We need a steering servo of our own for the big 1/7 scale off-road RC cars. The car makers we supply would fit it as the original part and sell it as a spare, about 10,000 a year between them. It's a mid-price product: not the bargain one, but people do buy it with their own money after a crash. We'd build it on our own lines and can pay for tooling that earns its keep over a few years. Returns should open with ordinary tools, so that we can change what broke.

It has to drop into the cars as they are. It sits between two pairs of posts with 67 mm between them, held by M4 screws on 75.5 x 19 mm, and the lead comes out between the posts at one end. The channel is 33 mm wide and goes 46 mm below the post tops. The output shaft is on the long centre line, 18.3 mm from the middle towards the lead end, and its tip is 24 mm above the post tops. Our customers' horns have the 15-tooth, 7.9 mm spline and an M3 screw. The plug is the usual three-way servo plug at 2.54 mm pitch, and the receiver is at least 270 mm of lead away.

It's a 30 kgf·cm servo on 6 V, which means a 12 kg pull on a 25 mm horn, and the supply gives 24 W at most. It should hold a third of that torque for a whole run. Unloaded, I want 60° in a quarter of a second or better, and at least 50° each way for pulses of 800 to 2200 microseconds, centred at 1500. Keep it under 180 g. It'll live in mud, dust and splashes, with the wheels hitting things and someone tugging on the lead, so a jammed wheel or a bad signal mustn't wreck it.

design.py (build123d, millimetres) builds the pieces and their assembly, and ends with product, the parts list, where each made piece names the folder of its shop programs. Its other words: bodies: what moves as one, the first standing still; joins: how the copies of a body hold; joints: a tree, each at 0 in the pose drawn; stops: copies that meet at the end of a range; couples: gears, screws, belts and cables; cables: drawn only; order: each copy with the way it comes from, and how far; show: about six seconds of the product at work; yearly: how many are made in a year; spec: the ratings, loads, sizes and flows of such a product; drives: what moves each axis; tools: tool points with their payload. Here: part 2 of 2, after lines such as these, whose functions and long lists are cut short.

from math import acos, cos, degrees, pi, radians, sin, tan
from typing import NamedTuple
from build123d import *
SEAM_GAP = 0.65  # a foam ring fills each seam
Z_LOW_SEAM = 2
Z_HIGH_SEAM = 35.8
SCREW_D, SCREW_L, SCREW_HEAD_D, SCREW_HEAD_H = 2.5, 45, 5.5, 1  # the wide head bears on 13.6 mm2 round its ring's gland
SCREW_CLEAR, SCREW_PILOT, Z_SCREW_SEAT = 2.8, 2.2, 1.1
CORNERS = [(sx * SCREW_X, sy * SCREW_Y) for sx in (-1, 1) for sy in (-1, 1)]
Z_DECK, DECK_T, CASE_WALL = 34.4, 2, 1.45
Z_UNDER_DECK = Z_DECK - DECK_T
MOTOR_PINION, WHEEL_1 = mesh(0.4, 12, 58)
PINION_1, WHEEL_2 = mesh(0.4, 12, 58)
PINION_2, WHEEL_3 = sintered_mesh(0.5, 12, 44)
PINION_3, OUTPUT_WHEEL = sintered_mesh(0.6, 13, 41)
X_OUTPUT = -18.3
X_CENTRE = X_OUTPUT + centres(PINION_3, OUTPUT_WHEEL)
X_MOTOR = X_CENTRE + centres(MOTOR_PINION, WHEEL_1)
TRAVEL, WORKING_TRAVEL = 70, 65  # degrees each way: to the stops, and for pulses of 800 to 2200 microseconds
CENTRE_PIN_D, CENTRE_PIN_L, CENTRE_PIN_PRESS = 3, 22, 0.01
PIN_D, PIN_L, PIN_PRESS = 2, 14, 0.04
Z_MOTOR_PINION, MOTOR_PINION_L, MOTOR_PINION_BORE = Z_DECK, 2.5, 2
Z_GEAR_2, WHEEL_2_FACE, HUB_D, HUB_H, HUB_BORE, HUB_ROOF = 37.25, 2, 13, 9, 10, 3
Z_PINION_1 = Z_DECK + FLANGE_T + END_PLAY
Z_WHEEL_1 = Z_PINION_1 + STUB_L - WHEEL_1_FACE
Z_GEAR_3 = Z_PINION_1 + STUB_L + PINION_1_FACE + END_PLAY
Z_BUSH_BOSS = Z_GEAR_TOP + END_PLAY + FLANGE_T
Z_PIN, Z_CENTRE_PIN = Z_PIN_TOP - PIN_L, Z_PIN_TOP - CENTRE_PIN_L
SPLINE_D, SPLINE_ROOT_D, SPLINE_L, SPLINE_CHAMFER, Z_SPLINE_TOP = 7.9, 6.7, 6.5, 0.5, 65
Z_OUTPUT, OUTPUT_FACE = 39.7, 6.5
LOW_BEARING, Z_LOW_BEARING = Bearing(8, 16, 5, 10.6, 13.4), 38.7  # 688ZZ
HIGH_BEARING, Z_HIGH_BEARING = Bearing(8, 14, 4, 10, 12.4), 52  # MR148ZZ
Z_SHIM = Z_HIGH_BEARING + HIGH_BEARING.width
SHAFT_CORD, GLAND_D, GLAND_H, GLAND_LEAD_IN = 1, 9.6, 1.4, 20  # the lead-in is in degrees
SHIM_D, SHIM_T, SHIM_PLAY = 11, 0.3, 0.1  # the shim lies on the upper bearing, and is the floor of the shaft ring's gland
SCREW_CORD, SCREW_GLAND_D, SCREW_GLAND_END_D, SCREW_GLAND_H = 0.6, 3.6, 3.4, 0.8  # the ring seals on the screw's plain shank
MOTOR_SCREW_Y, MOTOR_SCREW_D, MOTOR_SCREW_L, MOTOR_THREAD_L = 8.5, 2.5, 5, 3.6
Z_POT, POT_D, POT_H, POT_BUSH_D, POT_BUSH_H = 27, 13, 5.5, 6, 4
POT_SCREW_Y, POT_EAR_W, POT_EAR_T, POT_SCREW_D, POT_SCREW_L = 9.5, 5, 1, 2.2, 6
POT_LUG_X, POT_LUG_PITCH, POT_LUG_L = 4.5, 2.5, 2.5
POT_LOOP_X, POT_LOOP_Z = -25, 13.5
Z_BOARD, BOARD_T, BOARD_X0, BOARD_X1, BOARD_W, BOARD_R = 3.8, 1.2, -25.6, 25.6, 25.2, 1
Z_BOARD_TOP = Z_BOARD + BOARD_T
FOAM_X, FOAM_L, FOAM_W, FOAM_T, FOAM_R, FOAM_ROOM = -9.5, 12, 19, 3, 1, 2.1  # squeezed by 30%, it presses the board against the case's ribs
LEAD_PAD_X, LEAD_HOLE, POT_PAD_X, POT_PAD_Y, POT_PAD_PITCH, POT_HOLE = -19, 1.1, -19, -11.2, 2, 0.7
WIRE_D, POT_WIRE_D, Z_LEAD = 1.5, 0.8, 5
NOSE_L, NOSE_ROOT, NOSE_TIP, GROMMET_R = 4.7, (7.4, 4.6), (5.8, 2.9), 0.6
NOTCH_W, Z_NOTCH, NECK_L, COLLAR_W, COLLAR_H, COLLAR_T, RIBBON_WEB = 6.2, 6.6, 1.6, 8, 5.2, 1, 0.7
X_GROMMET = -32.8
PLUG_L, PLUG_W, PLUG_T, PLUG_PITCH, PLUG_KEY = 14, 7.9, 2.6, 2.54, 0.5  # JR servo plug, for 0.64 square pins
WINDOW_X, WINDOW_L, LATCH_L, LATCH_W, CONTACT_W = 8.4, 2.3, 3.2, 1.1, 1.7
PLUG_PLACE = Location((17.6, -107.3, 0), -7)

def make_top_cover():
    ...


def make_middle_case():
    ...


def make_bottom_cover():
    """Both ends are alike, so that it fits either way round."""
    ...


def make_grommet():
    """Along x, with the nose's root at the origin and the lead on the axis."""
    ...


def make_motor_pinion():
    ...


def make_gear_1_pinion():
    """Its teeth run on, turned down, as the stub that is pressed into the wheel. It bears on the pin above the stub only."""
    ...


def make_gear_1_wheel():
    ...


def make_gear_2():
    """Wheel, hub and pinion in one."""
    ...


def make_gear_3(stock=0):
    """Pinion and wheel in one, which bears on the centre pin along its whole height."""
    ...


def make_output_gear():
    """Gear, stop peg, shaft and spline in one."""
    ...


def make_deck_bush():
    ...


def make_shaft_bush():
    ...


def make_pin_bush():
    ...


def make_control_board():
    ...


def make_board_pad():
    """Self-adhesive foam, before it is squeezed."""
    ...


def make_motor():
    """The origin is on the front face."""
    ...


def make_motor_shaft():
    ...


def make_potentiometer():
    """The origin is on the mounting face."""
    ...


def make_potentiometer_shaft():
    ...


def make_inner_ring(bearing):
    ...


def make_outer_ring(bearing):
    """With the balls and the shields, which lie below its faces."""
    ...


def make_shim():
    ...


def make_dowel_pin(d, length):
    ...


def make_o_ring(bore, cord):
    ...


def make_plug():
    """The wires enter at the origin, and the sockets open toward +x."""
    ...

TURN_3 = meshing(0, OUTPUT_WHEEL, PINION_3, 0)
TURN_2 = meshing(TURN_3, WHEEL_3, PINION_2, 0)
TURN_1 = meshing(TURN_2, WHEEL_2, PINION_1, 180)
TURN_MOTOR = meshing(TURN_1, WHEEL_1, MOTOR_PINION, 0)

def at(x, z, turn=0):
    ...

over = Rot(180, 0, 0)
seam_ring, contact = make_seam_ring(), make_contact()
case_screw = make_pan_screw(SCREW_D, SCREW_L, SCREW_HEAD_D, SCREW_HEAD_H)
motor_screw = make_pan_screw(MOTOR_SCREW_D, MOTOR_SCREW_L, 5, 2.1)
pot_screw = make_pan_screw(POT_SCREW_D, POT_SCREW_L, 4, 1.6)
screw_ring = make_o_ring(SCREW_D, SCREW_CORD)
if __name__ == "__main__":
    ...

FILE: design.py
    assembly = Compound(children=[
        Location() * make_middle_case(),  # Middle case-1
        Location() * make_top_cover(),  # Top cover-1
        Location() * make_bottom_cover(),  # Bottom cover-1
        at(X_GROMMET, Z_LEAD) * make_grommet(),  # Grommet-1
        at(X_OUTPUT, Z_OUTPUT) * make_output_gear(),  # Output gear-1
        at(X_CENTRE, Z_GEAR_3, TURN_3) * make_gear_3(),  # Gear 3-1
        at(X_MOTOR, Z_GEAR_2, TURN_2) * make_gear_2(),  # Gear 2-1
        at(X_CENTRE, Z_PINION_1, TURN_1) * make_gear_1_pinion(),  # Gear 1 pinion-1
        at(X_CENTRE, Z_WHEEL_1, TURN_1) * make_gear_1_wheel(),  # Gear 1 wheel-1
        at(X_MOTOR, Z_MOTOR_PINION, TURN_MOTOR) * make_motor_pinion(),  # Motor pinion-1
        at(X_CENTRE, Z_CENTRE_PIN) * make_dowel_pin(CENTRE_PIN_D, CENTRE_PIN_L),  # Centre pin-1
        at(X_MOTOR, Z_PIN) * make_dowel_pin(PIN_D, PIN_L),  # Gear pin-1
        at(X_CENTRE, Z_DECK) * make_deck_bush(),  # Deck bush-1
        at(X_CENTRE, Z_BUSH_BOSS) * over * make_shaft_bush(),  # Shaft bush-1
        at(X_MOTOR, Z_BUSH_BOSS) * over * make_pin_bush(),  # Pin bush-1
        at(X_OUTPUT, Z_LOW_BEARING) * make_inner_ring(LOW_BEARING),  # Lower bearing inner ring-1
        at(X_OUTPUT, Z_LOW_BEARING) * make_outer_ring(LOW_BEARING),  # Lower bearing outer ring-1
        at(X_OUTPUT, Z_HIGH_BEARING) * make_inner_ring(HIGH_BEARING),  # Upper bearing inner ring-1
        at(X_OUTPUT, Z_HIGH_BEARING) * make_outer_ring(HIGH_BEARING),  # Upper bearing outer ring-1
        at(X_OUTPUT, Z_SHIM) * make_shim(),  # Shim-1
        at(X_MOTOR, Z_UNDER_DECK) * make_motor(),  # Motor-1
        at(X_MOTOR, Z_UNDER_DECK) * make_motor_shaft(),  # Motor shaft-1
        *[Pos(X_MOTOR, side * MOTOR_SCREW_Y, Z_DECK) * motor_screw for side in (-1, 1)],  # Motor screw
        at(X_OUTPUT, Z_POT) * make_potentiometer(),  # Potentiometer-1
        at(X_OUTPUT, Z_POT) * make_potentiometer_shaft(),  # Potentiometer shaft-1
        *[Pos(X_OUTPUT, side * POT_SCREW_Y, Z_POT - POT_EAR_T) * over * pot_screw for side in (-1, 1)],  # Potentiometer screw
        at(0, Z_BOARD) * make_control_board(),  # Control board-1
        at(FOAM_X, Z_BOARD - FOAM_T) * make_board_pad(),  # Board pad-1
        *[at(0, z + SEAM_GAP / 2) * seam_ring for z in (Z_LOW_SEAM, Z_HIGH_SEAM)],  # Seam ring
        at(X_OUTPUT, Z_SHIM + SHIM_T + GLAND_H - SHAFT_CORD / 2) * make_o_ring(HIGH_BEARING.bore, SHAFT_CORD),  # Shaft ring-1
        *[Pos(x, y, Z_SCREW_SEAT + SCREW_GLAND_H / 2) * screw_ring for x, y in CORNERS],  # Screw ring
        *[Pos(x, y, Z_SCREW_SEAT) * over * case_screw for x, y in CORNERS],  # Case screw
        PLUG_PLACE * make_plug(),  # Plug-1
        *[PLUG_PLACE * Pos(0, way * PLUG_PITCH, PLUG_T / 2) * contact for way in (-1, 0, 1)],  # Contact
    ])

LEAD_WAY = [
    ((-44, 1, 6.5), 10), ((-54, 2, 7.5), 38), ((-72, -1, 4), 100), ((-87, -6, 2.4), 130), ((-100, -14, 3), 165), ((-111, -23, 6), 215),
    ((-125, -38, 10), 265), ((-133, -58, 11), 295), ((-136, -76, 8.5), 285), ((-128, -89, 4), 305), ((-113, -97.5, 2), 360), ((-90, -101.5, 3), 375),
    ((-68, -103, 5), 370), ((-42, -104, 8), 375), ((-23, -103.7, 6), 385), ((-8, -104.3, 2.4), 385), ((5.5, -105.9, 1.4), 365),
]


def lead_wire(way, finish):
    """One wire of the lead, from its pad through the grommet to its contact; way is -1 for ground, 0 for supply, 1 for signal."""
    x_collar, y = X_GROMMET + NECK_L + COLLAR_T, -way * WIRE_D
    along = Vector(-1, 0, 0)
    points = [(Vector(LEAD_PAD_X, -way * PLUG_PITCH, Z_BOARD_TOP), Vector(-0.55, 0, 0.85)), (Vector(LEAD_PAD_X - 4, 1.3 * y, Z_BOARD_TOP + 2.1), along)]
    points += [(Vector(x_collar, y, Z_LEAD), along), (Vector(X_GROMMET - NOSE_L, y, Z_LEAD), along)]
    middle = [Vector(X_GROMMET - NOSE_L, 0, Z_LEAD), *[Vector(p) for p, _ in LEAD_WAY], (PLUG_PLACE * Pos(0, 0, PLUG_T / 2)).position]
    for before, here, after, (_, twist) in zip(middle, middle[1:], middle[2:], LEAD_WAY):
        heading = ((here - before).normalized() + (after - here).normalized()).normalized()
        left = Vector(0, 0, 1).cross(heading).normalized()
        points.append((here + left.rotate(Axis((0, 0, 0), heading), twist) * way * WIRE_D, heading))
    for x in (0, WINDOW_X - LATCH_L - 2):
        points.append(((PLUG_PLACE * Pos(x, way * PLUG_PITCH, PLUG_T / 2)).position, Plane(PLUG_PLACE).x_dir))
    return {"d": WIRE_D, "finish": finish, "through": [["case", list(p), list(d)] for p, d in points]}


def pot_wire(way, finish):
    """From its lug to its pad, with a loop that lets the board be lifted out."""
    points = [
        ([X_OUTPUT + POT_LUG_X, -way * POT_LUG_PITCH, Z_POT - POT_H - POT_LUG_L], [0, 0, -1]),
        ([X_OUTPUT - 1, 3 - way * WIRE_D, POT_LOOP_Z], [-1, 0, 0]),
        ([POT_LOOP_X + way * WIRE_D, -3, POT_LOOP_Z], [0, -1, 0]),
        ([POT_PAD_X + way * POT_PAD_PITCH, POT_PAD_Y, Z_BOARD_TOP], [0, 0, -1]),
    ]
    return {"d": POT_WIRE_D, "finish": finish, "through": [["case", place, heading] for place, heading in points]}


def made(folder, material, finish):
    return {"folder": folder, "material": material, "finish": finish}


def hinge(name, x):
    return {"name": name, "type": "hinge", "on": "case", "moves": name, "at": [x, 0, Z_DECK], "axis": [0, 0, 1]}


def geared(follower, driver, pinion, wheel, between):
    return {"follows": follower, "drive": driver, "ratio": -wheel.count / pinion.count, "between": between}


def put(copies, way, travel):
    return {"put": copies, "from": [0, 0, way], "travel": travel}


def four(name):
    return [f"{name}-{k}" for k in range(1, 5)]


CASE_FINISH = "#303136 plastic"
MOTOR = "brushed DC motor 24.4 x 27, 6 V, 13000 rpm, stall 19 mN m at 4.6 A"
POT = "servo potentiometer 13 mm, 5k linear, 220 degrees, slit shaft 4 with two flats"
LOWER_BEARING, UPPER_BEARING = "BEARING 688", "ball bearing MR148ZZ, 8 x 14 x 4"
DOWEL = {"material": "hardened steel, 60 HRC", "finish": "ground steel"}
PLUG = "JR servo plug, 3 crimp sockets at 2.54 mm, 5 A peak"

product = {
    "name": "Large RC steering servo, 30 kgf cm",
    "yearly": 10000,
    "pieces": {
        "Middle case": made("middle_case", "PA6-GF30", CASE_FINISH),
        "Top cover": made("top_cover", "PA6-GF30", CASE_FINISH),
        "Bottom cover": made("bottom_cover", "PA6-GF30", CASE_FINISH),
        "Grommet": made("grommet", "TPE", "black rubber"),
        "Output gear": made("output_gear", "sintered steel", "blackened steel"),
        "Gear 3": made("gear_3", "sintered steel", "oiled steel"),
        "Gear 2": made("gear_2", "sintered steel", "oiled steel"),
        "Gear 1 pinion": made("gear_1_pinion", "phosphor bronze", "bronze"),
        "Gear 1 wheel": made("gear_1_wheel", "brass C360", "brass"),
        "Motor pinion": made("motor_pinion", "brass C360", "brass"),
        "Deck bush": made("deck_bush", "brass C360", "brass"),
        "Shaft bush": made("shaft_bush", "brass C360", "brass"),
        "Pin bush": made("pin_bush", "brass C360", "brass"),
        "Control board": made("control_board", "FR4", "red"),
        "Board pad": made("board_pad", "foam", "black rubber"),
        "Centre pin": {"bought": "hardened dowel pin 3 m6 x 22, steel, ISO 8734", **DOWEL, "grams": 1.22},
        "Gear pin": {"bought": "hardened dowel pin 2 m6 x 14, steel, ISO 8734", **DOWEL, "grams": 0.34},
        "Lower bearing inner ring": {"bought": LOWER_BEARING, "material": "bearing steel", "finish": "steel", "grams": 1.3},
        "Lower bearing outer ring": {"bought": LOWER_BEARING, "material": "bearing steel", "finish": "steel", "grams": 2.5},
        "Upper bearing inner ring": {"bought": UPPER_BEARING, "material": "bearing steel", "finish": "steel", "grams": 0.8},
        "Upper bearing outer ring": {"bought": UPPER_BEARING, "material": "bearing steel", "finish": "steel", "grams": 1.4},
        "Shim": {"bought": "shim washer 8 x 11 x 0.3, stainless steel", "material": "stainless steel", "finish": "steel", "grams": 0.1},
        "Motor": {"bought": MOTOR, "material": "steel", "finish": "zinc steel", "grams": 44.3,
                  "threads": [{"male": False, "d": MOTOR_SCREW_D, "pitch": 0.45, "from": [0, y, 0], "to": [0, y, -MOTOR_THREAD_L]}
                              for y in (-MOTOR_SCREW_Y, MOTOR_SCREW_Y)]},
        "Motor shaft": {"bought": MOTOR, "material": "steel", "finish": "steel", "grams": 0.7},
        "Motor screw": {"bought": "ISO7045 M2.5x5"},
        "Potentiometer": {"bought": POT, "material": "plastic", "finish": "black plastic", "grams": 2},
        "Potentiometer shaft": {"bought": POT, "material": "acetal", "finish": "black plastic", "grams": 0.4},
        "Potentiometer screw": {"bought": "thread-forming screw for plastics 2.2 x 6, pan head, cross recess PH1",
                                "material": "steel", "finish": "zinc steel", "grams": 0.25,
                                "threads": [{"male": True, "d": POT_SCREW_D, "pitch": -1, "from": [0, 0, -POT_EAR_T], "to": [0, 0, -POT_SCREW_L]}]},
        "Seam ring": {"bought": "ring of closed-cell silicone foam cord, 56 x 1", "material": "silicone foam", "finish": "black rubber", "grams": 0.07},
        "Shaft ring": {"bought": "ORING 8x1", "material": "rubber NBR"},
        "Screw ring": {"bought": "ORING 2.5x0.6", "material": "rubber NBR"},
        "Case screw": {"bought": "thread-forming screw for plastics 2.5 x 45, wafer head 5.5, cross recess PH1",
                       "material": "steel", "finish": "zinc steel", "grams": 1.6,
                       "threads": [{"male": True, "d": SCREW_D, "pitch": -1.1, "from": [0, 0, 12 - SCREW_L], "to": [0, 0, -SCREW_L]}]},
        "Plug": {"bought": PLUG, "material": "PA66", "finish": "#26272b plastic", "grams": 0.2},
        "Contact": {"bought": PLUG, "material": "phosphor bronze", "finish": "tin", "grams": 0.06},
    },
    "bodies": {
        "case": ["Middle case-1"],
        "output": ["Output gear-1", "Lower bearing outer ring-1", "Upper bearing inner ring-1", "Shim-1", "Potentiometer shaft-1"],
        "gear 3": ["Gear 3-1"],
        "gear 2": ["Gear 2-1"],
        "gear 1": ["Gear 1 pinion-1", "Gear 1 wheel-1"],
        "rotor": ["Motor shaft-1", "Motor pinion-1"],
    },
    "joins": [
        ["Gear 1 pinion-1", "Gear 1 wheel-1", "press"],
        ["Motor pinion-1", "Motor shaft-1", "press"],
        ["Potentiometer shaft-1", "Output gear-1", "press"],
        ["Lower bearing outer ring-1", "Output gear-1", "press"],
        ["Upper bearing outer ring-1", "Top cover-1", "press"],
        ["Gear pin-1", "Middle case-1", "press"],
        ["Centre pin-1", "Deck bush-1", "press"],
        ["Deck bush-1", "Middle case-1", "press"],
        ["Shaft bush-1", "Top cover-1", "press"],
        ["Pin bush-1", "Top cover-1", "press"],
        ["Control board-1", "Motor-1", "solder"],
        ["Board pad-1", "Control board-1", "glue"],
    ],
    "joints": [
        {**hinge("output", X_OUTPUT), "range": [-TRAVEL, TRAVEL]},
        hinge("gear 3", X_CENTRE),
        hinge("gear 2", X_MOTOR),
        hinge("gear 1", X_CENTRE),
        hinge("rotor", X_MOTOR),
    ],
    "stops": [{"joint": "output", "at": end, "between": ["Output gear-1", "Top cover-1"]} for end in (-TRAVEL, TRAVEL)],
    "couples": [
        geared("gear 3", "output", PINION_3, OUTPUT_WHEEL, ["Gear 3-1", "Output gear-1"]),
        geared("gear 2", "gear 3", PINION_2, WHEEL_3, ["Gear 2-1", "Gear 3-1"]),
        geared("gear 1", "gear 2", PINION_1, WHEEL_2, ["Gear 1 pinion-1", "Gear 2-1"]),
        geared("rotor", "gear 1", MOTOR_PINION, WHEEL_1, ["Motor pinion-1", "Gear 1 wheel-1"]),
    ],
    # Through lead and bridge the motor stalls at about 4 A and 16 mN m, which is over 3 N m at the output; 60 degrees take 0.21 s
    "drives": [{"joint": "output", "by": ["Motor-1", "Motor shaft-1"], "rated": 0.98, "peak": 2.94, "speed": 286, "brake": False}],
    # Nothing rests on the spline: the 12 kg are the pull of a link on a horn of 25 mm, which is not part of the servo
    "tools": [{"on": "Output gear-1", "at": [X_OUTPUT, 0, Z_SPLINE_TOP], "payload_kg": 12}],
    # Rails: 6 V, 4.6 A at most, from the receiver by the red and brown wires to J1; 3.3 V, 10 mA, from U2 for U1 and the sensors.
    # Motor: H-bridge Q1 to Q4, soldered to its tags at M1. Pulse: the orange wire, J1.3, to U1.
    # Potentiometer: three wires to RV1, wiper to U1's converter. Thermistor RT1 on the board. Taking the supply away is the stop.
    "cables": [
        lead_wire(-1, "#6b3226 plastic"), lead_wire(0, "#e0301e plastic"), lead_wire(1, "#ffb000 plastic"),
        pot_wire(-1, "red plastic"), pot_wire(0, "white plastic"), pot_wire(1, "black plastic"),
    ],
    # A hollow punch that lands on the deck bush's flange presses the centre pin to its height.
    # The lead comes with its plug on, and is drawn through the grommet and soldered with the board; teeth, pins and rings are greased.
    # A pulse of 1500 microseconds centres the potentiometer before the output gear goes on; with the peg the wrong way, gear 3 will not seat.
    # A thimble covers the spline as the top cover goes on, and the case screws are seated at 0.25 N m.
    "order": [
        {"put": ["Middle case-1"]},
        put(["Deck bush-1", "Gear pin-1"], 1, 20),
        put(["Centre pin-1"], 1, 20),
        {"group": "motor", "steps": [{"put": ["Motor-1", "Motor shaft-1"]}, put(["Motor pinion-1"], 1, 10)]},
        put(["@motor"], -1, 45),
        put(["Motor screw-1", "Motor screw-2"], 1, 25),
        put(["Potentiometer-1", "Potentiometer shaft-1"], -1, 50),
        put(["Potentiometer screw-1", "Potentiometer screw-2"], -1, 35),
        put(["Control board-1"], -1, 25),
        put(["Board pad-1"], -1, 10),
        put(["Grommet-1"], -1, 10),
        {"group": "gear 1", "steps": [{"put": ["Gear 1 wheel-1"]}, put(["Gear 1 pinion-1"], 1, 6)]},
        put(["@gear 1"], 1, 25),
        put(["Gear 2-1"], 1, 25),
        {"group": "output", "steps": [{"put": ["Output gear-1"]}, put(["Lower bearing inner ring-1", "Lower bearing outer ring-1"], -1, 8)]},
        put(["@output"], 1, 25),
        put(["Gear 3-1"], 1, 35),
        put(["Seam ring-2"], 1, 35),
        {"group": "top cover", "steps": [
            {"put": ["Top cover-1"]},
            put(["Shaft bush-1", "Pin bush-1", "Shaft ring-1"], -1, 25),
            put(["Shim-1"], -1, 25),
            put(["Upper bearing inner ring-1", "Upper bearing outer ring-1"], -1, 25),
        ]},
        put(["@top cover"], 1, 35),
        {"group": "bottom cover", "steps": [{"put": ["Bottom cover-1"]}, put(["Seam ring-1"], 1, 6), put(four("Screw ring"), -1, 5)]},
        put(["@bottom cover"], -1, 10),
        put(four("Case screw"), -1, 50),
        put(["Plug-1", "Contact-1", "Contact-2", "Contact-3"], 1, 70),
    ],
    "show": [{"move": {"output": angle}, "seconds": seconds} for angle, seconds in ((WORKING_TRAVEL, 1.2), (-WORKING_TRAVEL, 2.2), (30, 1.6), (0, 1))],
    "spec": {
        "grams": 160,
        "volts": 6,
        "watts": 24,
        "loads": [{"joint": "output", "newton_metres": 2.94}],
        "mates": [["Output gear-1", "M3"]],
    },
}
